We're going to build a benchtop real-time PCR system for 384-well plates, aimed at screening labs and core facilities that run plate after plate. It cycles a sealed plate and reads every well's fluorescence in every cycle, run from a PC. Sometimes a person loads it and sometimes a robot, so it has to present the plate outside the case and take it back in by itself. About 400 a year. It's a premium product, so good data comes before cost.

Plates are the standard ANSI/SLAS ones: 127.76 x 85.48 mm, wells at 4.5 mm pitch, film on top. Wells go from 4 to 100 °C and change by at least 1.5 °C/s both ways between 60 and 95 °C. The film has to reach 105 °C within 15 minutes of a cold start, pressed down with 150 to 300 N, even if a plate is a millimetre high or low. Plates stick after a run and can need 75 N to free; nobody should have to pry. Excite at 488 nm, the same within 1 nm on every instrument, and give us each well's spectrum from 500 to 660 nm.

Bench space is 950 mm long, 600 wide and 950 high, exhaust included, and no more than 750 across with the plate presented. Keep it under 65 kg and on one 230 V, 10 A socket. If there's a strong stream of hot air, send it upward through the 90 mm plastic pipe our sites use. Users must be able to take the heated block out with one hand tool and swab it with 70% ethanol. Taking off that access panel has to cut the heating and cooling drive, motors and light source. Opening the loading door has to block harmful light and stop anything that could crush a hand.

# The design

**One axis through the plate**

Everything acts on the plate from above or below: heat from below, pressure and heat on the film from above, light through whatever presses the film. So I stack the machine on one vertical axis: fan, heat sink, block, tray level, heated platen, scanner. An 8 mm base plate carries the lower half and an 8 mm deck, its top 260 mm above the bench, carries the optics. Four posts and two guide columns join them. Both plates are aluminium. Uncut they weigh 4.16 litres x 2.7 = 11 kg; in steel they would add about 20 kg, and my estimate of 53 kg for the whole instrument would rise above the 65 kg limit.

**Out through the side, then down onto the block**

The plate must travel 300 mm sideways to stand clear of the case, then drop 26.5 mm onto the block. A drawer would need long rails for the first motion and a separate guide for the second. A swinging arm on a ball spline does both: the shaft turns the arm 90°, and the arm's nut slides down the same shaft against a spring. The plate's middle is 212 mm from the shaft. With the tray out the machine is 666 mm across.

A small stepper drives the shaft through a 5:1 toothed belt. The arm pushes a sprung flap open, so the door needs no motor. The nest is 128.4 x 86.2 mm, about 0.3 mm free on each side of the plate, with a 45° lead-in and finger notches in the long sides.

**Pressing, and letting go again**

A lead screw draws a carriage down two 16 mm columns. It carries the platen and a pusher for the arm. A plate of normal height meets the platen 0.5 mm before the arm meets the pusher. So the platen, held down by 4 x 5 x 8 = 160 N, pushes plate and arm down together against the arm's spring, about 30 N at most. From 2.5 mm above its seat the plate also bears on sprung lifters. Once it is seated, the pusher sends the holder's ledges on to 1.5 mm below it. Whether the arm slides freely when it is pushed 212 mm from its shaft is to be tested. Clamp collars end the stroke 2 mm after the plate is seated, so four springs set the force, not the motor. Each spring is about 8 N/mm and is compressed 7 mm: 4 x 7 x 8 = 224 N. A plate 1 mm high gives 256 N and one 1 mm low 192 N. If the stroke ended only 1 mm after seating, the hangers would stop the platen just as a plate 1 mm low seats, and its film would feel only the 91 N of the lifters. With the longer stroke, springs of 10.6 N/mm would put 339 N on a plate 1 mm high, so I use softer ones. The screw is Tr10x2, with a lead angle of about 4°, so it should hold with the motor off.

The screw and columns stand 95 mm behind the plate's middle, to leave the light path open. That puts up to 256 N x 0.095 m = 24 N·m on the columns, and the arm's spring adds about 5 N·m through the pusher. The long ball bushes' rating for it has to be checked, and I will measure how flat the platen lies; if it tilts, the columns must be thicker.

The six lifters, under the plate's rim, also free it after the run. Seated, each is compressed 4 mm at 3.8 N/mm: 6 x 15.2 = 91 N.

**Heating and cooling one light block**

Heaters with fan cooling cannot hold 4 °C in a warm room, so I use Peltier modules and reverse their current. The block is aluminium, 13.5 mm high, with 384 conical sockets. Ten 5.5 mm bores run under the sockets, between well columns. They bring it to 82 cm³ x 2.43 J/cm³K = 200 J/K. At 1.5 °C/s that takes 300 W; four modules are rated 85 W each at 9 A, but at the 7 A they get here they pump about 81 W each while both faces are equally warm, 323 W together. Without the bores it would take about 365 W.

Disc springs press the stack with 4 x 700 N over 5920 mm², 0.47 MPa before the gaskets take their share. Silicone foam keeps damp air from the modules.

The platen has one 2.9 mm light hole for each well, a glass window over them and a 60 W foil heater round the edge. Platen and glass store about 205 J/K, so 80 °C of rise takes about 4.5 minutes before losses.

Sink, modules and block form one drawer on two runners. The user pulls off the cover, slackens a bolt with an 8 mm key, undoes a thumbscrew, lifts out the locking bar, turns a lever 90° and pulls a knob.

**A spectrum from every well**

A camera over the whole plate gives one colour band at a time, and 384 fibres through a hot lid would be slow to build. I scan one beam instead. Two mirrors on crossed slides steer it, and a lens of 150 mm focal length focuses it into each well. Travel is 108 x 72 mm, against 103.5 x 67.5 mm between the outer wells. Fluorescence returns along the same path, through a splitter and a blocking filter to a 600 lines/mm grating and a cooled camera.

Splitter and filter have a steep edge at 494 nm, midway between the laser's 488 and the band's 500; an edge at 500 nm would weaken the first few nanometres. The returning beam is up to 16 mm wide and crosses the splitter at 45°. A plain 27 mm hole through the 8 mm mount would clip about 3 mm off one side of it, so behind the glass the mount is cut open on that side. The same mount holds the filter and the grating.

An LED is too broad for a band that starts 12 nm away. Diode lasers differ from one to the next and drift with temperature, so they would need selecting and control. An argon-ion tube's line is fixed by the gas. It costs 10.5 kg with its supply, up to 1 kW, and a blower. I put it on a shelf above the optics, where its heat rises away from them and air runs straight from the front vents to the blower and duct.

**Switches**

The access cover presses a switch; without it a relay drops the Peltiers, motors and laser. A reed switch beside the flap, worked by a magnet on it, feeds the laser's shutter and enables the clamp's driver. It cannot stop the arm, because the arm opens the flap. At full current that motor stalls at 0.4 N·m, so 2 N·m at the shaft and about 9 N at the plate, more nearer the shaft. The controller is therefore to hold its current to the least that still opens the flap, though the tray swings more slowly.

**Making 400 a year**

A mould for the big covers would not pay, so they are 4 mm ABS sheet bent hot; the bezel and its grille are thermoformed and routed. Flap and access cover are small and full of pins and lugs, so they are moulded. The end walls and the door frame are folded steel, which asks for bend reliefs and holes clear of the bends. Base and deck are laser-cut plate, drilled and tapped. Block, platen, arm and optic mounts are milled, with round inside corners. Corner caps are printed. I buy the spline, slides, screws with motors, Peltiers, laser, optics, camera and supplies.

Assembly starts at the base: fan, runners, supplies, controller and front wall, then the door frame, arm and clamp. The deck comes down with its scanner and optics fitted; laser, rear wall with its duct, bezel, covers and exhaust pipe follow. The block module slides in last, and is then locked and covered.

**Check against the brief**

- Size: met, 854 x 501 x 846 mm with the pipe, within 950 x 600 x 950; 666 mm across with the tray out, within 750.
- Mass: 53 kg estimated, to be weighed.
- Mains: met, 1700 W / 230 V = 7.4 A of 10 A, provided the power factor stays above 0.74.
- Plate fit and well pitch: met, a 128.4 x 86.2 mm nest for plates of at most 128.26 x 85.98 mm, and sockets 4.5 mm apart.
- Loading: reach met, the plate stands 26 mm clear of the case; for a robot the arm's repeatability is still to be proved.
- Run from a PC: openings for USB and serial are there; the software has to be written.
- Plate after plate: the life of laser tube and Peltiers isn't shown and must be worked out.
- Ramp: estimated 323 / 200 = 1.6 °C/s for the bare block, a thin margin that plate and samples may use up; to be tested along with the 4 and 100 °C ends. The sum with plate and samples has to be worked out first; it may call for stronger modules or a lighter block.
- Film at 105 °C in 15 minutes: to be tested; the sum leaves room.
- Film force: met by calculation for plates up to 1 mm high or low, 4 x 8 x 6 to 8 mm = 192 to 256 N. Springs 10% off their rate would still give 173 to 282 N, within 150 to 300.
- Freeing the plate: met by calculation, 91 N at the start of the lift, or 82 N with springs 10% soft, against 75 N.
- Excitation: met by the gas line.
- Spectrum: the optics cover 500 to 660 nm, and the edge of splitter and filter lies 6 nm below that band. How well they pass 500 nm and still block the laser is to be tested.
- Every well in every cycle: reach met. Sixteen rows are 1.66 m of travel, about 17 s at 100 mm/s plus turns; to be tested.
- Hot air: met for the laser, whose air goes up the pipe, though its flow and the heat on the PVC have to be worked out; missed for the heat sink, whose warm air leaves through slots in the base. Taking it to the pipe would need a long duct and a second blower, so I ask the buyer: may it leave there?
- Block removal: met, one key. The aluminium block and its silicone gasket stand 70% ethanol.
- Access panel: the relay should drop all three circuits; to be tested. Whether it also cuts the platen's heater has to be settled in the circuit.
- Loading door: the reed switch should close the shutter and stop the clamp; to be tested, with the gap at which it trips. The arm stays live, with up to about 9 N at the plate and more near the shaft; whether that is harmless to a hand is to be tested, once the least current that opens the flap has been found.
- Cost: not costed.

One more weak spot: a full 1.8° motor step moves the plate 1.3 mm, so the arm's driver runs in microsteps. Its repeatability has to be proved at the reduced current, which holds the arm less stiffly.

To be done next; both hold up the release:

1. Find the arm's current on the first instrument and measure its pinch near the shaft. If that can hurt, the arm needs a guard there.
2. Get the buyer's answer on the sink's air. If it must go up the pipe, a duct and a second blower have to be worked out; the model below has neither.

design.py (build123d, millimetres) builds the pieces and their assembly, and ends with product, the parts list, where each made piece names the folder of its shop programs. Part 1 of 3:

FILE: design.py
"""384-well real-time PCR system: swing tray, heated clamp, Peltier block module, laser scanner and spectrograph."""

import math
from functools import cache

from build123d import *


def grid(xs, ys):
    return [(x, y) for x in xs for y in ys]


def corners(w, h, at=(0, 0)):
    return grid((at[0] - w / 2, at[0] + w / 2), (at[1] - h / 2, at[1] + h / 2))


def row(count, pitch, middle=0):
    return [middle + (i - (count - 1) / 2) * pitch for i in range(count)]


def polar(radius, angle, at=(0, 0)):
    return at[0] + radius * math.cos(math.radians(angle)), at[1] + radius * math.sin(math.radians(angle))


# Case: x = 0 is the seam behind the bezel, y = 0 the middle of the width
LENGTH, WIDTH, BOTTOM, TOP = 640, 500, 30, 600
SIDE, SKIN, CORNER_R, REAR_R, CAP, GAP, SEAM_Z = WIDTH / 2, 4, 10, 8, 15, 1, 125
DOOR_X, DOOR_W, DOOR_Z0, DOOR_Z1, DOOR_R, DOOR_T = 244, 332, 69, 197, 6, 3
COVER_TOP, FLAP_FOOT = 156, 158.5
BEZEL_DEPTH, CROWN_R, BROW_H, BROW_DEPTH, BEZEL_WALL, BEZEL_R = 84, 1400, 58, 25, 3.6, 8
DRAFT = 3  # on the bezel's sides
SLOT_PITCH, SLOT_END, WEB, WEBS = 9, -44, 3, row(5, 72)
VENT_Z, VENT_SLOT, BADGE_Y = 499, 5, (142, 218)
GRILLE_Z, GRILLE_H, GRILLE_SLOT, GRILLE_PITCH = 129, 68, 4, 8
PANEL_Y, PANEL_W, BUTTON, BUTTON_Z, LAMP_Z, LAMP_T = 186, 42, 24, 113, 146, 4
FEET, FOOT_D = grid((28, 600), (-175, 175)), 40
POCKET_AT, POCKET = (57, 505), (106, 140)
DUCT_X, DUCT_Y, PIPE_Z, PIPE_D, SOCKET_D = 716, 70, 767, 90, 95
OUTLET_X, OUTLET_LEG, BEND_LEGS, SOCKET_DEPTH = 430, 79, (70, 105), 22
SLEEVE_TOP, SLEEVE_H, SLEEVE_D, BAND_IN = 691, 100, 103, 13

# Chassis
PLATE_T, SHEET, BASE_Z, DECK_Z, SHELF_Z = 8, 1.5, 42, 260, 418
UNDER_BASE, UNDER_DECK, UNDER_SHELF = BASE_Z - PLATE_T, DECK_Z - PLATE_T, SHELF_Z - PLATE_T
REAR_X, FRAME_Y, POST_D = LENGTH - SKIN, -237.5, 20
FLAP_Y, FLAP_Z, FLAP_PIN = -242, 166.5, 4
FLAP_EYE = (DOOR_X - DOOR_W / 2 + 3, -229, 162.5)
ANCHOR_Z, INTERLOCK, TONGUE_AT = 120, (115, 95), (42, SEAM_Z + 4)
COVER_PINS = grid(row(2, 268, DOOR_X), [135])
INLET, EARTH, USB, SERIAL, PANEL_HOLE = (170, 150), (125, 150), (200, 325), (-70, 60), (95, 129)
BASE_EARTH, FAN_FLANGE, FOOT_STUD = (600, 70), 4, 10

# Plate (ANSI/SLAS 1 and 4) and well block
BLOCK = BX, BY = DOOR_X, -40
PLATE_L, PLATE_W, PLATE_H, PLATE_FLANGE, NEST = 127.76, 85.48, 10, 2.41, (128.4, 86.2)
COLUMNS, ROWS, PITCH = 24, 16, 4.5
WELLS = grid(row(COLUMNS, PITCH), row(ROWS, PITCH))
MOUTH, WELL_FLOOR, WELL_DEPTH = 3.35, 2.15, 5.2
LIGHTENING_D, LIGHTENING_Z = 5.5, 4.7
BOSS, BLOCK_FLANGE, BLOCK_H, FLANGE_T = (110, 74), (118, 81), 13.5, 1.2
SINK_Z, SINK_BASE, FIN_H, FINS, FIN_PITCH, FIN_T, SINK_Y = 137, 12, 52, 14, 10.5, 3, (-75, 66)
FOIL, PELTIER, PELTIER_X, LEAD_OUT, LEAD_T = 0.25, (20, 74, 4), (-45, -18, 18, 45), 4.5, 0.9
BLOCK_Z = SINK_Z + 2 * FOIL + PELTIER[2]
SEAT_Z, LEAD_Z = BLOCK_Z + BLOCK_H - 6, (SINK_Z + BLOCK_Z) / 2
RETAINER, RETAINER_H, LIP, DISCS_H = (148, 104), 8.5, 1.8, 3.7
BLOCK_GASKET, SINK_GASKET, SCREW_SEAL, BLOWER_SEAL = 1.5, 3.2, 5.5, 10  # before they are squeezed
LIFTERS, LIFTER_Z, LIFTER_WELL, LIFTER_TRAVEL = grid((-63, 63), row(3, 22)), 141.5, 7, 2.8
RUNNER_X, RUNNER_T, RUNNER_Y, RAIL_Z = 75.5, 12, (-130, 76), SINK_Z - SINK_BASE
FRONT_T, KNOB, LEVER = 6, (-5 * FIN_PITCH, 96), (5 * FIN_PITCH, 102)
LEVER_T, LEVER_ARM, LEVER_PIN_R = 2.5, 41, 11.5
FRONT_Y = SINK_Y[0] - FRONT_T
BAR_Y, BAR_T, BAR_Z, BAR_H, THUMB_Z = -117.5, 12, 112, 20, 119
CARD_Y, CARD, TONGUE, BOARD_T, SOCKET_Y = 54, (120, 48), (50, 12), 1.6, 121
FINGERS, FINGER_PITCH, LEAD_Y = 12, 3.96, 30

# Tray arm and clamp
REACH, ARM_ANGLE, SWING, OVERRUN = 150, 135, 90, 1.5  # the two places are taught, short of the stops
PIVOT = (BX + REACH, BY - REACH)
TRAY_Z, HOLDER, HOLDER_T, LEDGE, ARM_W = 174, (152, 110), 7, 1.5, 44
ARM_Z = TRAY_Z + HOLDER_T
ARM_TOP, ARM_DROP = ARM_Z + PLATE_T, 28
STOP_POST = polar((ARM_W + POST_D) / 2 / math.sin(math.radians(SWING / 2 - OVERRUN)), 90, PIVOT)
PUSH_AT = polar(65, ARM_ANGLE, PIVOT)
SHAFT_D, BELT_Z, PULLEY_TEETH, PINION_TEETH, BELT_SPAN = 12, 242, 100, 20, 86.2
ARM_MOTOR, HOME = (PIVOT[0] + BELT_SPAN, PIVOT[1]), polar(28, 90, PIVOT)
PLATEN, PLATEN_Z, PLATEN_T, WINDOW = (160, 104), 191, 6, (114, 78, 1)
CARRIAGE_Z, CARRIAGE_T, SQUEEZE = 215, 12, 2
CARRIAGE_TOP = CARRIAGE_Z + CARRIAGE_T
STROKE = PLATEN_Z - SEAT_Z - PLATE_H + SQUEEZE
CLAMP_AT, CLAMP_LEAD, GUIDE_D = (BX, 55), 2, 16
GUIDES = grid(row(2, 220, BX), [CLAMP_AT[1]])
POSTS = [(50, -190), (50, 190), (500, 45), STOP_POST]
SHELF_POSTS = grid((400, 505), row(2, 160, DUCT_Y))

# Scanner and optics
SCAN_X, SCAN_Y, SCAN_LEAD, SLIDE_H, SLIDE_L, MOTOR_H = 54, 36, 16, 13, 35, 22
BRIDGE_Z, BRIDGE_T = DECK_Z + SLIDE_H, 6
BRIDGE_TOP = BRIDGE_Z + BRIDGE_T
HEAD_Z, HEAD_T, HEAD_W = BRIDGE_TOP + SLIDE_H, 18, 30
Y_SLIDES, X_SLIDE = grid(row(2, 168, BX), [BY - 10]), (BX, BY - 35)
X_MOTOR, Y_MOTOR = (BX + 98, BY - 63), (95, BY - 72)
BEAM_X, BEAM_Z, LASER_Z, PERISCOPE_X, PRISM, OPTIC_D, MOUNT_T = 130, 325, 483, 190, 20, 30, 8
LASER_X, LASER, CAMERA = 425, (330, 130, 130), (250, 175)
OPTICS = [((BEAM_X, DUCT_Y), -45), ((BEAM_X, 122), -90), ((BEAM_X, CAMERA[1]), -59)]  # splitter, filter, grating: place, way it faces
HOOD_AT, HOOD = (148, 160), (110, 110, 92)

# Home sensors of clamp and scanner, and the flap's switch
CLAMP_HOME, CLAMP_HOME_Z = (BX + 60, CLAMP_AT[1]), CARRIAGE_TOP + 11.5
REED, REED_FLANGE, REED_AHEAD, REED_ASIDE = (28.5, 6, 6), (28.5, 13, 3), 7, 6  # a magnet works on one end of the reed
X_MAGNET, Y_MAGNET, FLAP_MAGNET = (BX - 10, X_MOTOR[1]), (BX, BY - 81), (FLAP_EYE[0] + 3, FLAP_Z + 23)
X_REED = (X_MAGNET[0] + SCAN_X + REED_AHEAD, X_MAGNET[1] - REED_ASIDE)
Y_REED = (Y_MAGNET[0] + REED_ASIDE, Y_MAGNET[1] - SCAN_Y - REED_AHEAD)
FLAP_REED = (FLAP_MAGNET[0] + REED_ASIDE, DOOR_Z1 - REED[1] / 2)

# Electrics
CONTROLLER_AT, CONTROLLER, SPACER_H = (533, -70), (200, 160), 10
PANEL_BOARD, PANEL_SPACER = (36, 76), 50
SUPPLY_AT, SUPPLY = (470, 175), (218, 105, 63)
LASER_SUPPLY_AT, LASER_SUPPLY = (205, 177), (270, 120, 130)
MOTORS = {14: (35, 34, 26, 22, 3), 17: (42, 40, 31, 22, 3), 23: (57, 56, 47.14, 38.1, 5)}  # NEMA: side, length, hole pitch, pilot, hole
MOTOR_EAR, WASHER_T = 5, 0.8
SPRINGS = {  # wire, outside, active coils, free and fitted length
    "Lifter spring": (0.7, 5.5, 5, 13, LIFTER_Z - SINK_Z + LIFTER_WELL),
    "Load spring": (1.4, 10, 6.6, 23, CARRIAGE_Z - PLATEN_Z - PLATEN_T),
    "Arm spring": (1.4, 16.5, 18, 128, ARM_TOP - 30 - BASE_Z - 18),
    "Flap spring": (0.5, 5, 44, 30, 37),
}

# Hole patterns
THREAD = {3: 0.5, 4: 0.7, 5: 0.8, 6: 1, 8: 1.25, 10: 1.5, 12: 1}
CLEAR = {3: 3.4, 4: 4.5, 5: 5.5, 6: 6.6}
STRIP_HOLES = grid(row(3, 280, LENGTH / 2), (-231, 231))
SHELL_HOLES = grid((-233, 233), (85, 170, 550))
FRONT_FEET, REAR_FEET = grid([14], (-200, -40, 40, 200)), grid([REAR_X - 14], (-200, 40, 100))
FRAME_FEET = grid(row(3, 110, 210), [FRAME_Y + 12])
BEZEL_HOLES = grid((-233, 233), (200, 430))
HINGE_X = row(2, DOOR_W + 15, DOOR_X)
HINGE_HOLES = grid(HINGE_X, row(2, 16, FLAP_Z))
RUNNER_HOLES = grid(row(2, 2 * RUNNER_X + RUNNER_T, BX), (BY - 100, BY + 50))
FAN_HOLES, BLOWER_HOLES = corners(105, 105, BLOCK), corners(105, 105, (DUCT_Y, LASER_Z))
BRACKET_FEET, SOCKET_EARS = grid(row(2, 60, BX), [BY + SOCKET_Y - 11]), row(2, 68)
SUPPLY_HOLES, LASER_SUPPLY_HOLES, LASER_HOLES = (150, 70), (230, 70), (290, 90)
CONTROLLER_HOLES, SERIAL_HOLES = grid((-94, -10, 74), (-74, 74)) + [(74, 24), (-94, 0)], grid([90.9], row(2, 25))
PANEL_HOLES, CARD_HOLES = grid([0], row(2, 66)), grid(row(2, 64), [6])
STACK_HOLES, RETAINER_HOLES = corners(6 * FIN_PITCH, 10 * PITCH), corners(6 * FIN_PITCH, 94)
LIGHTENING = [(x, LIGHTENING_Z) for x in row(COLUMNS // 2, 2 * PITCH) if abs(x) != STACK_HOLES[-1][0]]
FRONT_HOLES = grid(row(2, 138), [SINK_Z - SINK_BASE / 2])
BEARING_HOLES, SPLINE_HOLES = grid(row(2, 48, PIVOT[0]), [PIVOT[1]]), [polar(16, a) for a in (45, 135, 225, 315)]
HOLDER_HOLES = [(110, -13), (110, 13), (98, 0), (86, 12)]  # all clear of the case when the tray is out
ARM_MOTOR_HOLES, CLAMP_MOTOR_HOLES = corners(MOTORS[17][2], MOTORS[17][2], ARM_MOTOR), corners(MOTORS[23][2], MOTORS[23][2], CLAMP_AT)
HANGERS, BUSH_PITCH, NUT_PITCH = corners(146, 60), 26.9, 26
SLIDE_HOLES, BRACKET_HOLES = (15, 20), grid([13], row(2, 26))
LUG_HOLES, PERISCOPE_HOLES = grid(row(2, 16, BEAM_X), [BY]), grid(row(2, 18, PERISCOPE_X), [DUCT_Y + PRISM / 2 + 6])
MOUNT_HOLES = [polar(side, a + 90, polar(-MOUNT_T / 2, a, at)) for at, a in OPTICS for side in (-12, 12)]
CAMERA_HOLES, HOOD_HOLES = grid(row(2, 40, CAMERA[0]), [CAMERA[1]]), grid([-HOOD[0] / 2 - 10], row(2, 70))
REED_HOLES = grid(row(2, 16), [-11])
X_REED_HOLES = [(X_REED[0] - y, X_REED[1] + x) for x, y in REED_HOLES]
Y_REED_HOLES = [(Y_REED[0] + x, Y_REED[1] + y) for x, y in REED_HOLES]
FLAP_REED_HOLES = [(FLAP_REED[0] + x, FLAP_REED[1] - y) for x, y in REED_HOLES]

X, Y, Z = Vector(1, 0, 0), Vector(0, 1, 0), Vector(0, 0, 1)
CUT, STAND, HANG = Mode.SUBTRACT, (Align.CENTER, Align.CENTER, Align.MIN), (Align.CENTER, Align.CENTER, Align.MAX)
HERE = [(0, 0)]


# Places and features

def shifted(points, by):
    return [(x + by[0], y + by[1]) for x, y in points]


def facing(way, level, points=HERE):
    """Places on the plane at that level of an axis, their z along way; points give the other two coordinates."""
    axis = [abs(v) for v in way].index(1)
    return [Plane((*p[:axis], level, *p[axis:]), x_dir=Y if axis == 0 else X, z_dir=way).location for p in points]


def pad(size, z0, z1, r=0, at=HERE, mode=Mode.ADD):
    """A rectangle with corner radius r, extruded from z0 to z1."""
    with BuildSketch(Plane.XY.offset(z0)) as outline:
        with Locations(*at):
            RectangleRounded(*size[:2], r) if r else Rectangle(*size[:2])
    extrude(outline.sketch, z1 - z0, mode=mode)


def rod(d, z0, z1, at=HERE, mode=Mode.ADD):
    with Locations(*facing(Z, z0, at)):
        Cylinder(d / 2, z1 - z0, align=STAND, mode=mode)


def profile(plane, points, length, r=0, mode=Mode.ADD):
    """A polygon with corner radius r, extruded along the plane's normal."""
    with BuildSketch(plane) as outline:
        Polygon(*points, align=None)
        if r:
            fillet(outline.vertices(), r)
    extrude(outline.sketch, length, dir=plane.z_dir, mode=mode)


def hexagon(flats, z0, z1, mode=Mode.ADD):
    profile(Plane.XY.offset(z0), [polar(flats / math.sqrt(3), 60 * i) for i in range(6)], z1 - z0, mode=mode)


def drill(places, d, depth):
    with Locations(*places):
        Cylinder(d / 2, depth, align=HANG, mode=CUT)


def tap(places, d, depth):
    """Blind threads, their core holes three pitches deeper."""
    drill(places, d, depth)
    drill(places, round(d - THREAD[d], 1), depth + 3 * THREAD[d])


def holes(d, points=HERE):
    with Locations(*points):
        Hole(d / 2)


def slots(length, width, points, angle=0):
    with BuildSketch() as outline:
        with Locations(*points):
            SlotOverall(length, width, rotation=angle)
    extrude(outline.sketch, 50, both=True, mode=CUT)


def flange(a, b, up, height, t=SHEET, r=SHEET):
    """A leg bent toward up from the outer edge a-b of a sheet that lies to the left of that edge."""
    along = Vector(b) - Vector(a)
    with BuildSketch(Plane(a, x_dir=along.cross(up), z_dir=-along)) as section:
        with Locations((0, r + t)):
            Circle(r + t)
            Circle(r, mode=CUT)
        Rectangle(r + t, r + t, align=Align.MIN, mode=Mode.INTERSECT)
        with Locations((r, r + t)):
            Rectangle(t, height - r - t, align=Align.MIN)
    extrude(section.sketch, along.length, dir=along.normalized())


# Case

def make_shell():
    end, low = LENGTH - REAR_R, SEAM_Z + GAP / 2
    with BuildPart() as p:
        with BuildSketch(Plane.YZ):
            RectangleRounded(WIDTH, 2 * TOP, CORNER_R)
            RectangleRounded(WIDTH - 2 * SKIN, 2 * (TOP - SKIN), CORNER_R - SKIN, mode=CUT)
        extrude(amount=end)
        split(bisect_by=Plane.XY.offset(low))
        flange((end, SIDE - CAP, TOP), (end, CAP - SIDE, TOP), -Z, CAP - 1, SKIN, REAR_R - SKIN)  # rear returns
        flange((end, -SIDE, TOP - CAP), (end, -SIDE, low), Y, 26, SKIN, REAR_R - SKIN)
        flange((end, SIDE, low), (end, SIDE, TOP - CAP), -Y, 26, SKIN, REAR_R - SKIN)
        drill(facing(X, LENGTH, SHELL_HOLES), 5.5, SKIN)
        door_opening()
    return p.part


def door_opening():
    with BuildSketch(Plane.XZ.offset(SIDE)) as opening:
        with Locations((DOOR_X, (DOOR_Z0 + DOOR_Z1) / 2)):
            RectangleRounded(DOOR_W, DOOR_Z1 - DOOR_Z0, DOOR_R)
    extrude(opening.sketch, -SKIN, mode=CUT)


def make_strip(side):
    """The lower side strip; side -1 has the foot of the door opening."""
    end, y, low, high = LENGTH - REAR_R, side * SIDE, BOTTOM + CORNER_R, SEAM_Z - GAP / 2
    with BuildPart() as p:
        pad((end, SKIN), low, high, at=[(end / 2, y - side * SKIN / 2)])
        flange(*[(0, y, low), (end, y, low)][::side], -side * Y, 28, SKIN, CORNER_R - SKIN)
        flange(*[(end, y, BOTTOM + CAP), (end, y, high)][::side], -side * Y, 26, SKIN, REAR_R - SKIN)
        slots(9, CLEAR[4], STRIP_HOLES)  # room for the plastic to grow
        drill(facing(X, LENGTH, SHELL_HOLES), 5.5, SKIN)
        door_opening()
    return p.part


def make_corner_cap():  # closes the corner that the bends leave open
    with BuildPart() as p:
        pad((3 * CAP, 3 * CAP), -1, REAR_R, CORNER_R, [(-1.5 * CAP, -1.5 * CAP)])
        fillet(p.edges().group_by(Axis.Z)[-1], REAR_R)
        pad((2 * CAP - 0.4, 2 * CAP - 0.4), 0, REAR_R, mode=Mode.INTERSECT)
        pad((CAP, CAP), 0, REAR_R - SKIN + 0.5, 1, [(-CAP, -CAP)], CUT)
    return p.part


def make_shell_tongue():  # hooks behind the strip
    with BuildPart() as p:
        pad((36, 36), 0, 3, 3)
    return p.part


@cache
def bezel_form(inset, skirt=0):
    """The solid under the bezel's outer face, or under a face that lies inset below it."""
    nose, slope = inset - BEZEL_DEPTH, BROW_DEPTH / BROW_H
    knee = BROW_H + inset * math.tan(math.atan(slope) / 2)
    back, rise = 10, (10 - nose) / slope
    with BuildPart() as p:
        with BuildSketch(Plane.XZ) as side_view:
            Polygon((back, TOP - knee + rise), (nose, TOP - knee), (nose, BOTTOM + knee), (back, BOTTOM + knee - rise), align=None)
            fillet(side_view.vertices().group_by(Axis.X)[0], 20 - inset)
        crown = Axis((CROWN_R - BEZEL_DEPTH, 0, 0), Z)
        add(revolve(axis=crown, revolution_arc=30, mode=Mode.PRIVATE).rotate(crown, -15))
        for depth in (-skirt, 100):
            with BuildSketch(Plane.YZ.offset(-depth)):
                less = 2 * (inset + depth * math.tan(math.radians(DRAFT)))
                with Locations((0, (TOP + BOTTOM) / 2)):
                    RectangleRounded(WIDTH - less, TOP - BOTTOM - less, CORNER_R - inset)
        loft(ruled=True, mode=Mode.INTERSECT)
        front = [e for f in p.faces() if f.normal_at().X < -0.5 for e in f.edges()]
        fillet([e for e in front if front.count(e) == 1], BEZEL_R - inset)
    return p.part


def slot_runs(heights, blank):
    """(y0, y1, z) of the slots between the webs; blank(z) gives the stretch that stays whole at that height."""
    runs = []
    for z in heights:
        lands = sorted([(y - WEB / 2, y + WEB / 2) for y in WEBS if not any(a - 8 < y < b + 8 for a, b in blank(z))] + blank(z))
        ends = [-SIDE - 5, *(y for land in lands for y in land), SIDE + 5]
        runs += [(y0, y1, z) for y0, y1 in zip(ends[::2], ends[1::2])]
    return runs


VENT_RUNS = slot_runs(row(8, SLOT_PITCH, VENT_Z), lambda z: [BADGE_Y] if 0 < z - VENT_Z < 2 * SLOT_PITCH else [])
GRILLE_RUNS = slot_runs(row(8, GRILLE_PITCH, GRILLE_Z), lambda z: [(PANEL_Y - PANEL_W / 2, PANEL_Y + PANEL_W / 2)])
GRILLE_WINDOWS = [(BUTTON + 1.5, BUTTON + 1.5, BUTTON_Z), (BUTTON + 1.5, 3 * LAMP_T + 0.1, LAMP_Z)]


def louvres(runs, width, floor):
    with BuildSketch(Plane.YZ.offset(floor)) as outline:
        for y0, y1, z in runs:
            with Locations(((y0 + y1) / 2, z)):
                SlotOverall(y1 - y0, width)
    extrude(outline.sketch, -BEZEL_DEPTH, mode=CUT)


def make_bezel():
    with BuildPart() as p:
        add(bezel_form(0))
        add(bezel_form(BEZEL_WALL), mode=CUT)
        louvres(VENT_RUNS, VENT_SLOT, SLOT_END)
        pad((100, 2 * WIDTH), GRILLE_Z - GRILLE_H / 2, GRILLE_Z + GRILLE_H / 2, at=[(SLOT_END - 50, 0)], mode=CUT)
    return p.part


def make_grille():
    with BuildPart() as p:
        add(bezel_form(0))
        add(bezel_form(BEZEL_WALL), mode=CUT)
        pad((100, 2 * WIDTH), GRILLE_Z - GRILLE_H / 2 + 0.5, GRILLE_Z + GRILLE_H / 2 - 0.5, at=[(SLOT_END - 50.5, 0)], mode=Mode.INTERSECT)
        louvres(GRILLE_RUNS, GRILLE_SLOT, SLOT_END - 4)
        with BuildSketch(Plane.YZ):
            for w, h, z in GRILLE_WINDOWS:
                with Locations((PANEL_Y, z)):
                    RectangleRounded(w, h, 2.5)
        extrude(amount=-BEZEL_DEPTH, mode=CUT)
    return p.part


def make_grille_strap():  # cemented behind bezel and grille
    with BuildPart() as p:
        pad((6, GRILLE_H + 28), 0, 3, 1, [(0, 10)])
    return p.part


def make_bezel_block():  # cemented to the drafted wall
    wall, lean = SIDE - BEZEL_WALL - BEZEL_HOLES[-1][0], math.tan(math.radians(DRAFT))
    with BuildPart() as p:
        profile(Plane.XY.offset(-15), [(0, -8), (0, wall + GAP * lean), (-20, wall - (20 - GAP) * lean), (-20, -8)], 30)
        drill(facing(X, 0), 5, 12)
    return p.part


def make_button():
    with BuildPart() as p:
        pad((BUTTON, BUTTON), 0, 16.5, 2)
        chamfer(p.edges().group_by(Axis.Z)[-1], 0.8)
        drill(facing(-Z, 0), 4, 2.5)  # takes the switch's stem
    return p.part


def make_light_bar():
    with BuildPart() as p:
        pad((19, 20), 0, LAMP_T)
    return p.part


def door_outline(z0, z1, round_top):
    """A door's outline in its own plane: x from its middle, y the height in the product."""
    with BuildSketch() as outline:
        with Locations((0, (z0 + z1) / 2)):
            Rectangle(DOOR_W - 2 * GAP, z1 - z0)
        low, high = outline.vertices().group_by(Axis.Y)
        fillet(high if round_top else low, DOOR_R - GAP)
        fillet(outline.vertices().group_by(Axis.Y)[0 if round_top else -1], 1.5)
    return outline.sketch


FLAP_OUTLINE, COVER_OUTLINE = (FLAP_FOOT, DOOR_Z1 - GAP, True), (DOOR_Z0 + GAP, COVER_TOP, False)
DOOR_BACK = DOOR_T - SIDE


def make_flap(eye_hole=True):
    """z = 0 is the back of the panel, +z outward."""
    axis, eye, lug = DOOR_BACK - FLAP_Y, DOOR_BACK - FLAP_EYE[1], DOOR_X - FLAP_EYE[0]
    with BuildPart() as p:
        extrude(door_outline(*FLAP_OUTLINE), DOOR_T, taper=1.5)
        for x, depth, height in ((-lug, 3 - eye, 7), (-lug, 3.5 - axis, 14), (lug, 3.5 - axis, 14)):  # pivot lugs and spring arm
            with BuildSketch():
                with Locations((x, FLAP_FOOT + 0.5 + height / 2)):
                    Rectangle(2.4, height)
            extrude(amount=-depth, taper=1)
        with Locations(*facing(X, lug, [(FLAP_Z, axis)]), *facing(-X, -lug, [(FLAP_Z, axis)])):
            Cylinder(FLAP_PIN / 2, 9, align=STAND)
        if eye_hole:
            drill(facing(-X, -lug - 2, [(FLAP_EYE[2], eye)]), 2, 4)
    return p.part


def make_cover():
    with BuildPart() as p:
        extrude(door_outline(*COVER_OUTLINE), DOOR_T, taper=1.5)
        pins = shifted(COVER_PINS, (-DOOR_X, 0))
        with BuildSketch():  # two hollow pins, and the lip that lies on the bay's lower edge
            with Locations(*pins):
                Circle(4)
            with Locations((0, DOOR_Z0 + 3)):
                Rectangle(180, 2)
        extrude(amount=-16, taper=0.75)
        with BuildSketch(Plane.XY.offset(-16)):
            with Locations(*pins):
                Circle(2.4)
        extrude(amount=16, taper=0.75, mode=CUT)
        with BuildSketch():  # two ribs that land on the bay frame
            with Locations(*grid(row(2, DOOR_W - 28), [(DOOR_Z0 + COVER_TOP) / 2])):
                Rectangle(1.8, 60)
        extrude(amount=DOOR_BACK - FRAME_Y, taper=0.75)
        back = max(p.faces(), key=lambda f: len(f.inner_wires()))
        fillet([e for root in back.inner_wires() for e in root.edges()], 0.75)
    return p.part


def make_flap_stop():  # also the light trap behind the flap's top edge
    with BuildPart() as p:
        profile(Plane.YZ.offset(-DOOR_W / 2 + 8), [(0, 0), (15, 0), (15, 2), (2, 2), (2, FRAME_Y - DOOR_BACK), (0, FRAME_Y - DOOR_BACK)], DOOR_W - 16)
    return p.part


def make_hinge_block():
    with BuildPart() as p:
        pad((16, 24), 0, 8)
        holes(3, grid([0], row(2, 16)))
        drill(facing(X, 8, [(0, FRAME_Y - FLAP_Y)]), FLAP_PIN + 0.3, 16)
    return p.part


# Chassis

def make_base():
    with BuildPart() as p:
        pad((LENGTH - 10, WIDTH - 2 * CORNER_R), 0, PLATE_T, 4, [(LENGTH / 2 - 3, 0)])
        for x in row(7, 16):
            slots(2 * round(math.sqrt(58 ** 2 - x ** 2)), 8, [(BX + x, BY)], 90)
        holes(8, FEET)
        holes(6, BEARING_HOLES)
        holes(4, STRIP_HOLES + FRONT_FEET + REAR_FEET + FRAME_FEET + BRACKET_FEET + [BASE_EARTH])
        holes(3, shifted(CONTROLLER_HOLES, CONTROLLER_AT))
        holes(CLEAR[6], POSTS + GUIDES + RUNNER_HOLES)
        holes(CLEAR[4], FAN_HOLES + corners(*SUPPLY_HOLES, SUPPLY_AT) + corners(*LASER_SUPPLY_HOLES, LASER_SUPPLY_AT))
    return p.part


def end_wall(feet):
    """A pan with its flanges toward +z; y is the height in the product."""
    bend = REAR_R - SKIN
    half, low, high = SIDE - SKIN - 0.5 - bend, BASE_Z + bend, TOP - SKIN - bend
    pad((2 * half, high - low), 0, SHEET, at=[(0, (low + high) / 2)])
    for a, b in (((8 - half, low), (half - 8, low)), ((half, low + 8), (half, high - 8)), ((half - 8, high), (8 - half, high)), ((-half, high - 8), (-half, low + 8))):
        flange(a, b, Z, 22, r=bend - SHEET)
    drill(facing(-Y, BASE_Z, feet), 5.5, SHEET)


def make_front_wall():
    with BuildPart() as p:
        end_wall([(y, x) for x, y in FRONT_FEET])
        slots(64, 6, grid(row(20, 12, -85), (GRILLE_Z, VENT_Z)), 90)
        holes(5.5, BEZEL_HOLES)
        holes(CLEAR[3], shifted(PANEL_HOLES, (PANEL_Y, GRILLE_Z)))
        holes(25, [PANEL_HOLE])
    return p.part


def make_rear_wall():
    """Its x runs against the product's y."""
    turned = lambda points: [(-y, z) for y, z in points]
    with BuildPart() as p:
        end_wall([(-y, REAR_X - x) for x, y in REAR_FEET])
        slots(64, 6, grid(row(12, 12, 110), [190]), 90)
        holes(SOCKET_D - 2 * SHEET, turned([(DUCT_Y, LASER_Z)]))
        holes(CLEAR[4], turned(BLOWER_HOLES))
        holes(5.4, turned(SHELL_HOLES))  # clinch nuts
        holes(4, turned([EARTH]))  # earth stud
        pad((28, 48), 0, SHEET, 1, turned([INLET]), CUT)  # IEC 60320 C14 snap-in module
        pad((15, 19.5), 0, SHEET, 0.5, turned([USB]), CUT)  # keystone coupler
        pad((34, 16), 0, SHEET, 2, turned([SERIAL]), CUT)  # D-sub 9
    return p.part


def make_bay_frame():
    with BuildPart() as p:
        low = BASE_Z + 2 * SHEET
        pad((DOOR_W + 44, SHEET), low, DOOR_Z1 + 14, at=[(DOOR_X, SHEET / 2)])
        flange((DOOR_X + DOOR_W / 2 + 22, 0, low), (DOOR_X - DOOR_W / 2 - 22, 0, low), Y, 20)
        half = [(94, DOOR_Z0 + 2), (94, 151), (DOOR_W / 2 + 1, 151), (DOOR_W / 2 + 1, DOOR_Z1)]
        profile(Plane.XZ.offset(-SHEET), shifted(half + [(-x, z) for x, z in half[::-1]], (DOOR_X, 0)), SHEET, 2, CUT)
        drill(facing(-Z, BASE_Z, shifted(FRAME_FEET, (0, -FRAME_Y))), 5.5, SHEET)
        drill(facing(-Y, 0, HINGE_HOLES), CLEAR[3], SHEET)
        drill(facing(-Y, 0, COVER_PINS), 12, SHEET)
        drill(facing(-Y, 0, [INTERLOCK]), 16, SHEET)
        drill(facing(-Y, 0, FLAP_REED_HOLES), 3, SHEET)
        drill(facing(-Y, 0, [(FLAP_EYE[0], ANCHOR_Z)]), 4, SHEET)
    return p.part


def make_post(d, length):
    with BuildPart() as p:
        rod(d, 0, length)
        chamfer(p.edges().filter_by(GeomType.CIRCLE), 0.5)
        tap(facing(-Z, 0) + facing(Z, length), 6, 15)
    return p.part


def make_deck():
    with BuildPart() as p:
        pad((490, 445), 0, PLATE_T, 10, [(275, 2.5)])
        pad((126, 90), 0, PLATE_T, 8, [BLOCK], CUT)
        holes(39, [CLAMP_AT])
        holes(4, CLAMP_MOTOR_HOLES)
        holes(25, [ARM_MOTOR])
        holes(5, ARM_MOTOR_HOLES)  # the motor shifts 1 each way to tension the belt
        holes(16, [PIVOT])
        holes(8, [HOME, CLAMP_HOME])
        holes(6, BEARING_HOLES)
        holes(4, shifted([(y, x) for x, y in BRACKET_HOLES], Y_MOTOR) + shifted(HOOD_HOLES, HOOD_AT))
        holes(3, Y_RAIL_HOLES + Y_REED_HOLES)
        holes(CLEAR[6], POSTS + GUIDES + SHELF_POSTS + CAMERA_HOLES)
        holes(CLEAR[4], MOUNT_HOLES + PERISCOPE_HOLES)
    return p.part


def make_shelf():
    with BuildPart() as p:
        pad((LASER[0], 184), 0, PLATE_T, 10)
        holes(CLEAR[6], shifted(SHELF_POSTS, (-LASER_X, -DUCT_Y)) + corners(*LASER_HOLES))
    return p.part


def make_duct_flange():
    with BuildPart() as p:
        pad((124, 124), 0, 2, 8)
        holes(SOCKET_D - 2 * SHEET)
        holes(CLEAR[4], shifted(BLOWER_HOLES, (-DUCT_Y, -LASER_Z)))
    return p.part


DUCT_STUB, DUCT_RISER = DUCT_X - REAR_X - 2, SLEEVE_TOP - SLEEVE_H + 40 - LASER_Z
PIPE_X = OUTLET_X + OUTLET_LEG - SOCKET_DEPTH
PIPE_L = DUCT_X - BEND_LEGS[0] + SOCKET_DEPTH - PIPE_X


def make_duct_tube(length):
    """Mitred through the origin, square at z = length."""
    with BuildPart() as p:
        rod(SOCKET_D, -SOCKET_D, length)
        holes(SOCKET_D - 2 * SHEET)
        split(bisect_by=Plane((0, 0, 0), z_dir=(1, 0, 1)))
    return p.part


def make_tube(outer, bore, length):
    """The drainpipe; also springs, washers, pins and discs."""
    with BuildPart() as p:
        rod(outer, 0, length)
        if bore:
            holes(bore)
    return p.part


def make_spring(name):  # the envelope of its coils, without hooks
    wire, outer, _, _, fitted = SPRINGS[name]
    return make_tube(outer, outer - 2 * wire, fitted)


# Block bay and module, about the middle of the block

def make_runner(side):
    """Side 1 has the pocket for the release lever, side -1 the thumbscrew, whose tip pins the bar."""
    x, rail = side * (RUNNER_X + RUNNER_T / 2), RAIL_Z - BASE_Z
    with BuildPart() as p:
        outline = [(RUNNER_Y[0], 0), (RUNNER_Y[1], 0), (RUNNER_Y[1], rail + 11), (SINK_Y[0], rail + 11), (SINK_Y[0], rail), (RUNNER_Y[0], rail)]
        profile(Plane.YZ.offset(x - RUNNER_T / 2), outline, RUNNER_T)
        pad((2 * RUNNER_X + 14, 300), rail, rail + 6.5, mode=CUT)
        pad((300, BAR_T + 0.4), BAR_Z - BASE_Z, rail, at=[(0, BAR_Y + BAR_T / 2 + 0.2)], mode=CUT)
        tap(facing(-Z, 0, shifted(RUNNER_HOLES, (-BX, -BY))), 6, 15)
        drill(facing(Z, rail + 11, [(side * (RUNNER_X + 4), SINK_Y[1] + 2)]), 4, 20)
        if side > 0:
            with BuildSketch(Plane.YZ.offset(RUNNER_X)):
                with Locations((FRONT_Y - LEVER_T + 4.2, LEVER[1] - BASE_Z - 5)):
                    RectangleRounded(10, 44, 4)
            extrude(amount=8, mode=CUT)
        else:
            drill(facing(-Y, RUNNER_Y[0], [(x, THUMB_Z - BASE_Z)]), 5, BAR_T + 1)
    return p.part


def make_locking_bar():
    """Lies as it is drilled: z through its thickness."""
    with BuildPart() as p:
        pad((2 * (RUNNER_X + RUNNER_T), BAR_H), 0, BAR_T)
        holes(10)
        holes(CLEAR[5], [(-RUNNER_X - RUNNER_T / 2, THUMB_Z - BAR_Z - BAR_H / 2)])
    return p.part


def make_socket_bracket():
    high = SINK_Z + BOARD_T / 2 - BASE_Z
    with BuildPart() as p:
        pad((90, 2), 4, high + 11, at=[(0, 1)])
        flange((-45, 2, 4), (45, 2, 4), -Y, 22, 2, 2)
        pad((52, 10), high - 5, high + 5, mode=CUT)
        drill(facing(Y, 2, grid(SOCKET_EARS, [high])), 4.2, 2)  # clinch nuts
        holes(5.5, shifted(BRACKET_FEET, (-BX, -BY - SOCKET_Y)))
    return p.part


def sink_section():
    """Corners of the extrusion, its top at 0: a base with two rails, and tapered fins."""
    half, rail = RUNNER_X - 0.5, RUNNER_X + 6.5
    fins = [(x + u, -SINK_BASE - v) for x in row(FINS, FIN_PITCH) for u, v in ((-FIN_T / 2, 0), (-1, FIN_H), (1, FIN_H), (FIN_T / 2, 0))]
    edge = [(rail, -SINK_BASE), (rail, 6 - SINK_BASE), (half, 6 - SINK_BASE), (half, 0)]
    return fins + edge + [(-x, z) for x, z in edge[::-1]]


def make_heat_sink():
    with BuildPart() as p:
        profile(Plane.XZ.offset(-SINK_Y[1]), sink_section(), SINK_Y[1] - SINK_Y[0])
        drill(facing(Z, 0, LIFTERS), 6.2, LIFTER_WELL)
        holes(CLEAR[3], STACK_HOLES + RETAINER_HOLES)
        tap(facing(Z, 0, shifted(CARD_HOLES, (0, CARD_Y))), 3, 8)
        tap(facing(-Y, SINK_Y[0], shifted(FRONT_HOLES, (0, -SINK_Z))), 4, 10)
    return p.part


def make_well_block():
    with BuildPart() as p:
        pad(BLOCK_FLANGE, 0, FLANGE_T, 3)
        pad(BOSS, FLANGE_T, BLOCK_H, 3)
        tap(facing(-Z, 0, STACK_HOLES), 3, 6)
        with Locations(*facing(Z, BLOCK_H, WELLS)):  # ANSI/SLAS 4, 384 wells
            Cone(WELL_FLOOR / 2, MOUTH / 2, WELL_DEPTH, align=HANG, mode=CUT)
        drill(facing(-Y, -BOSS[1] / 2, LIGHTENING), LIGHTENING_D, BOSS[1])  # bores under the sockets cut the mass to be heated
    return p.part


def make_retainer():
    with BuildPart() as p:
        pad(RETAINER, 0, RETAINER_H, 6)
        pad((135, BLOCK_FLANGE[1] + 0.4), 0, RETAINER_H - LIP, 3.5, mode=CUT)
        pad((BOSS[0] + 0.6, BOSS[1] + 0.6), 0, RETAINER_H, 3.3, mode=CUT)
        pad((8, 20), 0, 5, at=grid(PELTIER_X, [46]), mode=CUT)  # ways for the leads
        pad((11, 20), 0, 5, at=[(0, 46)], mode=CUT)
        holes(4.2, LIFTERS)
        holes(3, RETAINER_HOLES)
    return p.part


def make_gasket(t):
    """One lies on the block's flange, against spills; two under it shut the Peltiers off from damp air."""
    with BuildPart() as p:
        pad(BLOCK_FLANGE, 0, t, 3)
        pad((BOSS[0] + 0.6, BOSS[1] + 0.6), 0, t, 1, mode=CUT)
    return p.part


LIFTER = [(3.6, LIFTER_TRAVEL - SPRINGS["Lifter spring"][4], 0), (6.5, 0, 2.2), (4, 2.2, 10)]  # diameter, from, to


def make_lifter():
    with BuildPart() as p:
        for step in LIFTER:
            rod(*step)
        rims = p.edges().filter_by(GeomType.CIRCLE).sort_by(Axis.Z)
        chamfer([rims[0], rims[-1]], 0.5)
    return p.part


LEVER_PIN = polar(LEVER_PIN_R, 225, LEVER)


def make_module_front():
    """y is the height in the product."""
    with BuildPart() as p:
        pad((2 * RUNNER_X - 1, SINK_BASE + FIN_H), 0, FRONT_T, 2, [(0, SINK_Z - (SINK_BASE + FIN_H) / 2)])
        pad((66, 30), 0, FRONT_T, 6, [(0, 98)], CUT)  # air inlet
        holes(CLEAR[4], FRONT_HOLES)
        holes(6, [KNOB])
        holes(5, [LEVER])
        holes(4, [LEVER_PIN])
    return p.part


def make_release_lever():  # only a latch: the pull on the knob, not a cam, parts the connector
    with BuildPart() as p:
        with BuildSketch():
            Circle(17)
            SlotOverall(59, 14)
            with Locations((-LEVER_ARM / 2, 0)):
                Rectangle(LEVER_ARM, 14)
            SlotArc(Edge.make_circle(LEVER_PIN_R, start_angle=225.75, end_angle=314.25), 4.3, mode=CUT)
        extrude(amount=LEVER_T)
        flange((-LEVER_ARM, 7, 0), (-LEVER_ARM, -7, 0), Z, 18, LEVER_T, LEVER_T)
        holes(6.2)
    return p.part


def make_module_board():
    with BuildPart() as p:
        half = [(CARD[0] / 2, 0), (CARD[0] / 2, CARD[1]), (TONGUE[0] / 2, CARD[1]), (TONGUE[0] / 2, CARD[1] + TONGUE[1])]
        profile(Plane.XY, half + [(-x, y) for x, y in half[::-1]], BOARD_T, 1)
        holes(3.2, CARD_HOLES)
    return p.part


def make_board(size, mounts):
    with BuildPart() as p:
        pad(size, 0, BOARD_T, 2)
        holes(3.2, mounts)
    return p.part


# Tray and clamp

ALONG_ARM = Location((REACH, -REACH, 0), ARM_ANGLE)  # the arm's frame, seen from the middle of the plate
NEST_LEAD = 1.2


def make_holder():
    with BuildPart() as p:
        with BuildSketch() as outline:
            Rectangle(*HOLDER)
            with Locations(ALONG_ARM * Pos(125, 0)):
                Rectangle(90, ARM_W)
            fillet(outline.vertices(), 10)
        extrude(amount=HOLDER_T)
        pad(NEST, LEDGE, HOLDER_T, mode=CUT)  # SBS nest
        rod(7, LEDGE, HOLDER_T, corners(NEST[0] - 3, NEST[1] - 3), CUT)
        with BuildSketch(Plane.XY.offset(HOLDER_T)):
            RectangleRounded(NEST[0] + 2 * NEST_LEAD, NEST[1] + 2 * NEST_LEAD, NEST_LEAD + 1)
        extrude(amount=-NEST_LEAD, taper=45, mode=CUT)
        pad((121, 79), 0, LEDGE, 4, mode=CUT)
        pad((135, 56), 0, HOLDER_T, 4, mode=CUT)  # the lifters pass here
        pad((40, 2 * HOLDER[1]), 4, HOLDER_T, mode=CUT)  # for fingers or a gripper
        drill(facing(Z, HOLDER_T, [(-70.5, 36)]), 2.5, 1.5)  # marks A1
        with Locations(ALONG_ARM):
            holes(4, HOLDER_HOLES)
    return p.part


def make_arm():
    with BuildPart() as p:
        pad((156, ARM_W), 0, PLATE_T, 4, [(39, 0)])
        holes(22.2)
        holes(4, SPLINE_HOLES)
        holes(CLEAR[4], HOLDER_HOLES)
    return p.part


def make_carriage():
    guides, (px, py) = shifted(GUIDES, (-BX, -BY)), (PUSH_AT[0] - BX, PUSH_AT[1] - BY)
    y = CLAMP_AT[1] - BY
    with BuildPart() as p:
        profile(Plane.XY, [(-88, -60), (40, -60), (px, py - 16), (px + 16, py), (88, -60), (88, 25), (134, y - 24), (134, y + 24), (-134, y + 24), (-134, y - 24), (-88, 25)], CARRIAGE_T, 8)
        pad((118, 82), 0, CARRIAGE_T, 6, mode=CUT)
        holes(28.4, guides)
        holes(16.5, [(0, y)])
        holes(CLEAR[6], HANGERS + [(px, py)])  # with room for the hot platen to grow
        holes(4, [h for g in guides for h in corners(BUSH_PITCH, BUSH_PITCH, g)] + grid(row(2, NUT_PITCH), [y]))
    return p.part


def make_pusher():
    with BuildPart() as p:
        rod(14, 0, CARRIAGE_Z - ARM_TOP - STROKE + ARM_DROP)
        chamfer(p.edges().filter_by(GeomType.CIRCLE), 0.5)
        tap(facing(-Z, 0), 6, 14)
    return p.part


def make_platen():
    with BuildPart() as p:
        pad(PLATEN, 0, PLATEN_T, 10)
        pad((WINDOW[0] + 2, WINDOW[1] + 2), PLATEN_T - WINDOW[2], PLATEN_T, 3.5, mode=CUT)
        holes(2.9, WELLS)
        holes(5, HANGERS)
    return p.part


def make_window():
    with BuildPart() as p:
        pad(WINDOW, 0, WINDOW[2], 3)
    return p.part


# Scanner and optics

X_RAIL_HOLES = grid(row(3, 50, X_SLIDE[0]), [X_SLIDE[1]])[::2]
Y_RAIL_HOLES = [(x, y + s) for x, y in Y_SLIDES for s in row(2, 75)]
Y_SLIDE_HOLES = [h for at in Y_SLIDES for h in corners(*SLIDE_HOLES[::-1], at)]


def make_bridge():
    with BuildPart() as p:
        pad((235, 112), 0, BRIDGE_T, 4, [(232.5, BY - 31)])
        pad((2 * SCAN_X + 22, 22), 0, BRIDGE_T, 8, [BLOCK], CUT)
        holes(CLEAR[3], Y_SLIDE_HOLES)
        drill(facing(Z, BRIDGE_T, Y_SLIDE_HOLES), 6.5, 1)
        holes(CLEAR[4], LUG_HOLES)
        holes(3, X_RAIL_HOLES + X_REED_HOLES)
        holes(4, shifted([(-x, y) for x, y in BRACKET_HOLES], X_MOTOR))
    return p.part


def make_motor_bracket():
    """Angle 40 x 20 x 4; the motor's face lies on x = 0."""
    _, _, pitch, pilot, thread = MOTORS[14]
    with BuildPart() as p:
        profile(Plane.XZ.offset(-18), [(0, 0), (20, 0), (20, 4), (4, 4), (4, 40), (0, 40)], 36)
        drill(facing(-X, 0, [(0, MOTOR_H)]), pilot + 0.5, 4)
        drill(facing(-X, 0, corners(pitch, pitch, (0, MOTOR_H))), CLEAR[thread], 4)
        holes(CLEAR[4], BRACKET_HOLES)
    return p.part


def make_bridge_lug():
    """Takes the bridge's lead nut, and carries its mirror."""
    nut, top = (Y_MOTOR[0] - BEAM_X, DECK_Z + MOTOR_H - BRIDGE_TOP), BEAM_Z - PRISM / 2 - BRIDGE_TOP
    with BuildPart() as p:
        profile(Plane.XZ.offset(-12), [(-47, -10), (-20, -10), (-20, 0), (17, 0), (17, top), (-15, top), (-15, 15), (-47, 15)], 24, 4.5)
        drill(facing(-Y, -12, [nut]), 12, 24)
        tap(facing(-Z, 0, shifted(LUG_HOLES, (-BEAM_X, -BY))), 4, 12)
    return p.part


def make_scan_head():
    nut, slide = X_MOTOR[1] - BY, X_SLIDE[1] - BY
    cheek, top = -PRISM / 2, BEAM_Z + PRISM / 2 - HEAD_Z
    with BuildPart() as p:
        outline = [(nut - 11, 0), (16, 0), (16, HEAD_T), (cheek, HEAD_T), (cheek, top), (cheek - 8, top), (cheek - 8, HEAD_T), (nut - 11, HEAD_T)]
        profile(Plane.YZ.offset(-HEAD_W / 2), outline, HEAD_W)
        holes(16)
        drill(facing(Z, HEAD_T), 18.1, 6)  # lens seat
        drill(facing(X, HEAD_W / 2, [(nut, MOTOR_H - SLIDE_H)]), 12, HEAD_W)
        holes(CLEAR[3], corners(*SLIDE_HOLES, (0, slide)))
        drill(facing(Z, HEAD_T, corners(*SLIDE_HOLES, (0, slide))), 6.5, 5)
    return p.part


def make_optic_mount():
    """The optic's face lies at the origin and looks along +z; y is up."""
    drop = BEAM_Z - DECK_Z
    with BuildPart() as p:
        pad((38, drop + 19), -MOUNT_T, 0, 2, [(0, (19 - drop) / 2)])
        holes(OPTIC_D - 3)
        drill(facing(Z, 0), OPTIC_D + 0.2, 3)
        pad((20, 20), -MOUNT_T, -3, at=[(10, 0)], mode=CUT)  # way out for the beam that crosses the splitter at 45 degrees
        tap(facing(-Y, -drop, grid((-12, 12), [-MOUNT_T / 2])), 4, 10)
    return p.part


PERISCOPE, RISER = (30, 12, LASER_Z + 15 - DECK_Z), (60, 40, 30)


def make_periscope_post():
    with BuildPart() as p:
        pad(PERISCOPE, 0, PERISCOPE[2])
        tap(facing(-Z, 0, grid(row(2, 18), [0])), 4, 10)
    return p.part


def make_camera_riser():
    with BuildPart() as p:
        pad(RISER, 0, RISER[2])
        holes(CLEAR[6], shifted(CAMERA_HOLES, (-CAMERA[0], -CAMERA[1])))
    return p.part


def make_hood():
    """Keeps stray light out of the spectrograph."""
    (w, d, h), bend = HOOD, 2 * SHEET
    x, y = w / 2 - bend, d / 2 - bend
    with BuildPart() as p:
        pad((2 * x, 2 * y), h - SHEET, h)
        flange((x, -y, h), (-x, -y, h), -Z, h - 0.5)
        flange((-x, y, h), (x, y, h), -Z, h - 0.5)
        flange((x, y, h), (x, -y, h), -Z, h - 0.5)
        flange((-x, -y, h), (-x, y, h), -Z, h - bend)
        flange((SHEET - w / 2, y, bend), (SHEET - w / 2, -y, bend), -X, 20)
        drill(facing(-Y, -d / 2, [(BEAM_X - HOOD_AT[0], BEAM_Z - DECK_Z)]), 20, SHEET)
        drill(facing(X, w / 2, [(CAMERA[1] - HOOD_AT[1], BEAM_Z - DECK_Z)]), 34, SHEET)
        holes(CLEAR[4], HOOD_HOLES)
    return p.part


# Bought parts

@cache
def make_screw(kind, d, length):
    head, high, key = {"ISO4762": {3: (5.5, 3, 2.5), 4: (7, 4, 3), 5: (8.5, 5, 4), 6: (10, 6, 5), 10: (16, 10, 8)},
                       "ISO7380": {4: (7.6, 2.2, 2.5)}, "ISO4026": {4: (0, 0, 2)}, "ISO1580": {4: (8, 2.4, 0)}}[kind][d]
    with BuildPart() as p:
        rod(d, -length, 0)
        if head:
            rod(head, 0, high)
        if kind == "ISO7380":
            fillet(p.edges().sort_by(Axis.Z)[-1], 1.8)
        if key:
            hexagon(key, high - d / 2.5, high, CUT)
        else:
            pad((head, 1.2), high / 2, high, mode=CUT)
    return p.part


def make_stack(*steps, bore=0):
    """A round part from (diameter, from, to) steps."""
    with BuildPart() as p:
        for step in steps:
            rod(*step)
        if bore:
            holes(bore)
    return p.part


def make_hub(*steps, bore, screw_z):
    """A collar, pulley or bearing ring with an M4 set screw toward -x."""
    with BuildPart() as p:
        add(make_stack(*steps, bore=bore))
        drill(facing(X, 0, [(0, screw_z)]), 4, 20)
    return p.part

def make_shoulder_screw(shoulder):
    with BuildPart() as p:
        add(make_stack((5, -6, 0), (6, 0, shoulder), (10, shoulder, shoulder + 4.5)))
        hexagon(3, shoulder + 2, shoulder + 4.5, CUT)
    return p.part


def make_clamp_collar():
    with BuildPart() as p:
        add(make_tube(34, GUIDE_D, 13))
        pad((20, 1.6), 0, 13, at=[(-10, 0)], mode=CUT)
        with Locations((-12, 0, 6.5)):
            Cylinder(2.5, 4, rotation=(90, 0, 0))  # its own screw, across the slit
    return p.part


def make_knob():
    with BuildPart() as p:
        add(make_stack((6, -FRONT_T, 0), (12, 0, 13), (25, 13, 21)))
        fillet(p.edges().filter_by(GeomType.CIRCLE).group_by(SortBy.RADIUS)[-1], 3)
    return p.part


def make_spacer(length, stud):
    with BuildPart() as p:
        hexagon(5.5, 0, length)
        drill(facing(Z, length), 3, 8)
        rod(3, -6, 0) if stud else drill(facing(-Z, 0), 3, 8)
    return p.part


def make_nut(d, flats, height, collar=0):
    with BuildPart() as p:
        hexagon(flats, 0, height - collar)
        if collar:
            rod(flats - 0.4, 0, height)
        holes(d)
    return p.part


def make_unit(size, thread=0, mounts=(), r=0):
    """A boxed unit on z = 0, with tapped holes from below."""
    with BuildPart() as p:
        pad(size, 0, size[2], r)
        if thread:
            drill(facing(-Z, 0, mounts), thread, 14)
    return p.part


def make_leaded(size, top):
    """A unit whose leads, on z = 0, leave between the two sink gaskets."""
    with BuildPart() as p:
        pad(size, top - size[2], top)
        pad((min(size[0], 6.5), LEAD_OUT), -LEAD_T / 2, LEAD_T / 2, at=[(0, (size[1] + LEAD_OUT) / 2)])  # both leads as one strip
    return p.part


def make_supply(size, mounts, strips):
    """Terminal strips are (x, y, z, length, width)."""
    with BuildPart() as p:
        add(make_unit(size, 4, corners(*mounts), 2))
        for x, y, z, *strip in strips:
            pad(strip, z, z + 12, at=[(x, y)])
    return p.part


def make_laser():
    with BuildPart() as p:
        add(make_unit(LASER, 6, corners(*LASER_HOLES), 4))
        with Locations(*facing(-X, -LASER[0] / 2, [(0, LASER_Z - SHELF_Z)])):
            Cylinder(15, 25, align=STAND)
        drill(facing(X, LASER[0] / 2, [(0, LASER_Z - SHELF_Z)]), 112, LASER[0] - 20)
        pad((8, LASER[1]), 35, 95, at=grid(row(6, 14, -95), [0]), mode=CUT)
    return p.part


def make_fan(depth):
    with BuildPart() as p:
        for z in (0, depth - FAN_FLANGE):
            pad((120, 120), z, z + FAN_FLANGE, 6)
        rod(119, 0, depth)
        holes(115)
        holes(CLEAR[4], corners(105, 105))
        rod(45, 0, depth - 2)
        with PolarLocations(40, 4, 45):
            Box(38, 4, 2, align=STAND)
        with Locations((0, 0, depth / 2 + 1)), PolarLocations(37, 7):
            Box(36, 22, 1.5, rotation=(40, 0, 0))
    return p.part


def make_blower_seal():
    with BuildPart() as p:
        pad((124, 124), 0, BLOWER_SEAL, 6)
        holes(112)
    return p.part


def make_motor(frame, shaft):
    side, length, pitch, pilot, hole = MOTORS[frame]
    with BuildPart() as p:
        pad((side, side), -length, 0, 4)
        rod(pilot, 0, 2)
        drill(facing(Z, 2), shaft + 0.1, length - 2)
        drill(facing(Z, 0, corners(pitch, pitch)), hole, MOTOR_EAR)
        if frame == 23:  # its holes are plain, in ears
            pad((12, 12), -length, -MOTOR_EAR, at=corners(pitch + 3, pitch + 3), mode=CUT)
        pad((12, 6), 3 - length, 9 - length, at=[(0, -side / 2 - 3)])  # JST PH socket
        pad((10, 4.6), 3.7 - length, 8.3 - length, at=[(0, -side / 2 - 3.7)], mode=CUT)
    return p.part


def make_rotor(frame, shaft, length, flat=False):
    with BuildPart() as p:
        rod(shaft, 4 - MOTORS[frame][1], length)
        if flat:
            pad((1, shaft), 5, length, at=[(-shaft / 2, 0)], mode=CUT)
    return p.part


def make_rail(travel, pitch):
    """Size 12 miniature rail along x, with its end stops."""
    clear = 2 * travel + SLIDE_L
    with BuildPart() as p:
        pad((clear + 8, 12), 0, 8)
        pad((4, 12), 8, 11, at=grid(row(2, clear + 4), [0]))
        pad((clear + 8, 2), 5, 7, at=grid([0], (-6, 6)), mode=CUT)
        holes(3.5, grid(row(2, pitch), [0]))
        drill(facing(Z, 8, grid(row(2, pitch), [0])), 6, 4.5)
    return p.part


def make_slide():
    with BuildPart() as p:
        pad((SLIDE_L, 27), 3, SLIDE_H)
        pad((SLIDE_L, 12.1), 3, 8.05, mode=CUT)
        pad((SLIDE_L, 1.9), 5.05, 6.95, at=grid([0], (-6, 6)))
        drill(facing(Z, SLIDE_H, corners(*SLIDE_HOLES)), 3, 3.5)
    return p.part


def make_bearing_housing():
    with BuildPart() as p:
        profile(Plane.XY, [(-37, 0), (0, -22), (37, 0), (0, 22)], 6, 7)
        rod(36, 0, 12)
        holes(22.1)
        rod(28.1, 1.95, 10.05, mode=CUT)
        holes(7, grid(row(2, 48), [0]))
    return p.part


def make_spline_shaft():
    length = DECK_Z + 18 - BASE_Z - 2
    with BuildPart() as p:
        rod(SHAFT_D, 0, length)
        pad((2.5, 2), 0, length, at=grid([0], row(2, SHAFT_D)), mode=CUT)
    return p.part


def make_spline_nut():
    with BuildPart() as p:
        add(make_stack((22, -30, 0), (42, 0, 6), bore=SHAFT_D + 0.06))
        pad((2.44, 1.9), -30, 6, at=grid([0], row(2, SHAFT_D)))
        with Locations(Rot(Z=ARM_ANGLE)):
            holes(CLEAR[4], SPLINE_HOLES)
    return p.part


def make_ball_bush():
    with BuildPart() as p:
        rod(28, -64, 0)
        pad((37, 37), 0, 6, 4)
        holes(GUIDE_D + 0.06)
        holes(CLEAR[4], corners(BUSH_PITCH, BUSH_PITCH))
    return p.part


def pulley_d(teeth):
    """Over the teeth of a 2 mm pitch pulley."""
    return 2 * teeth / math.pi - 0.5
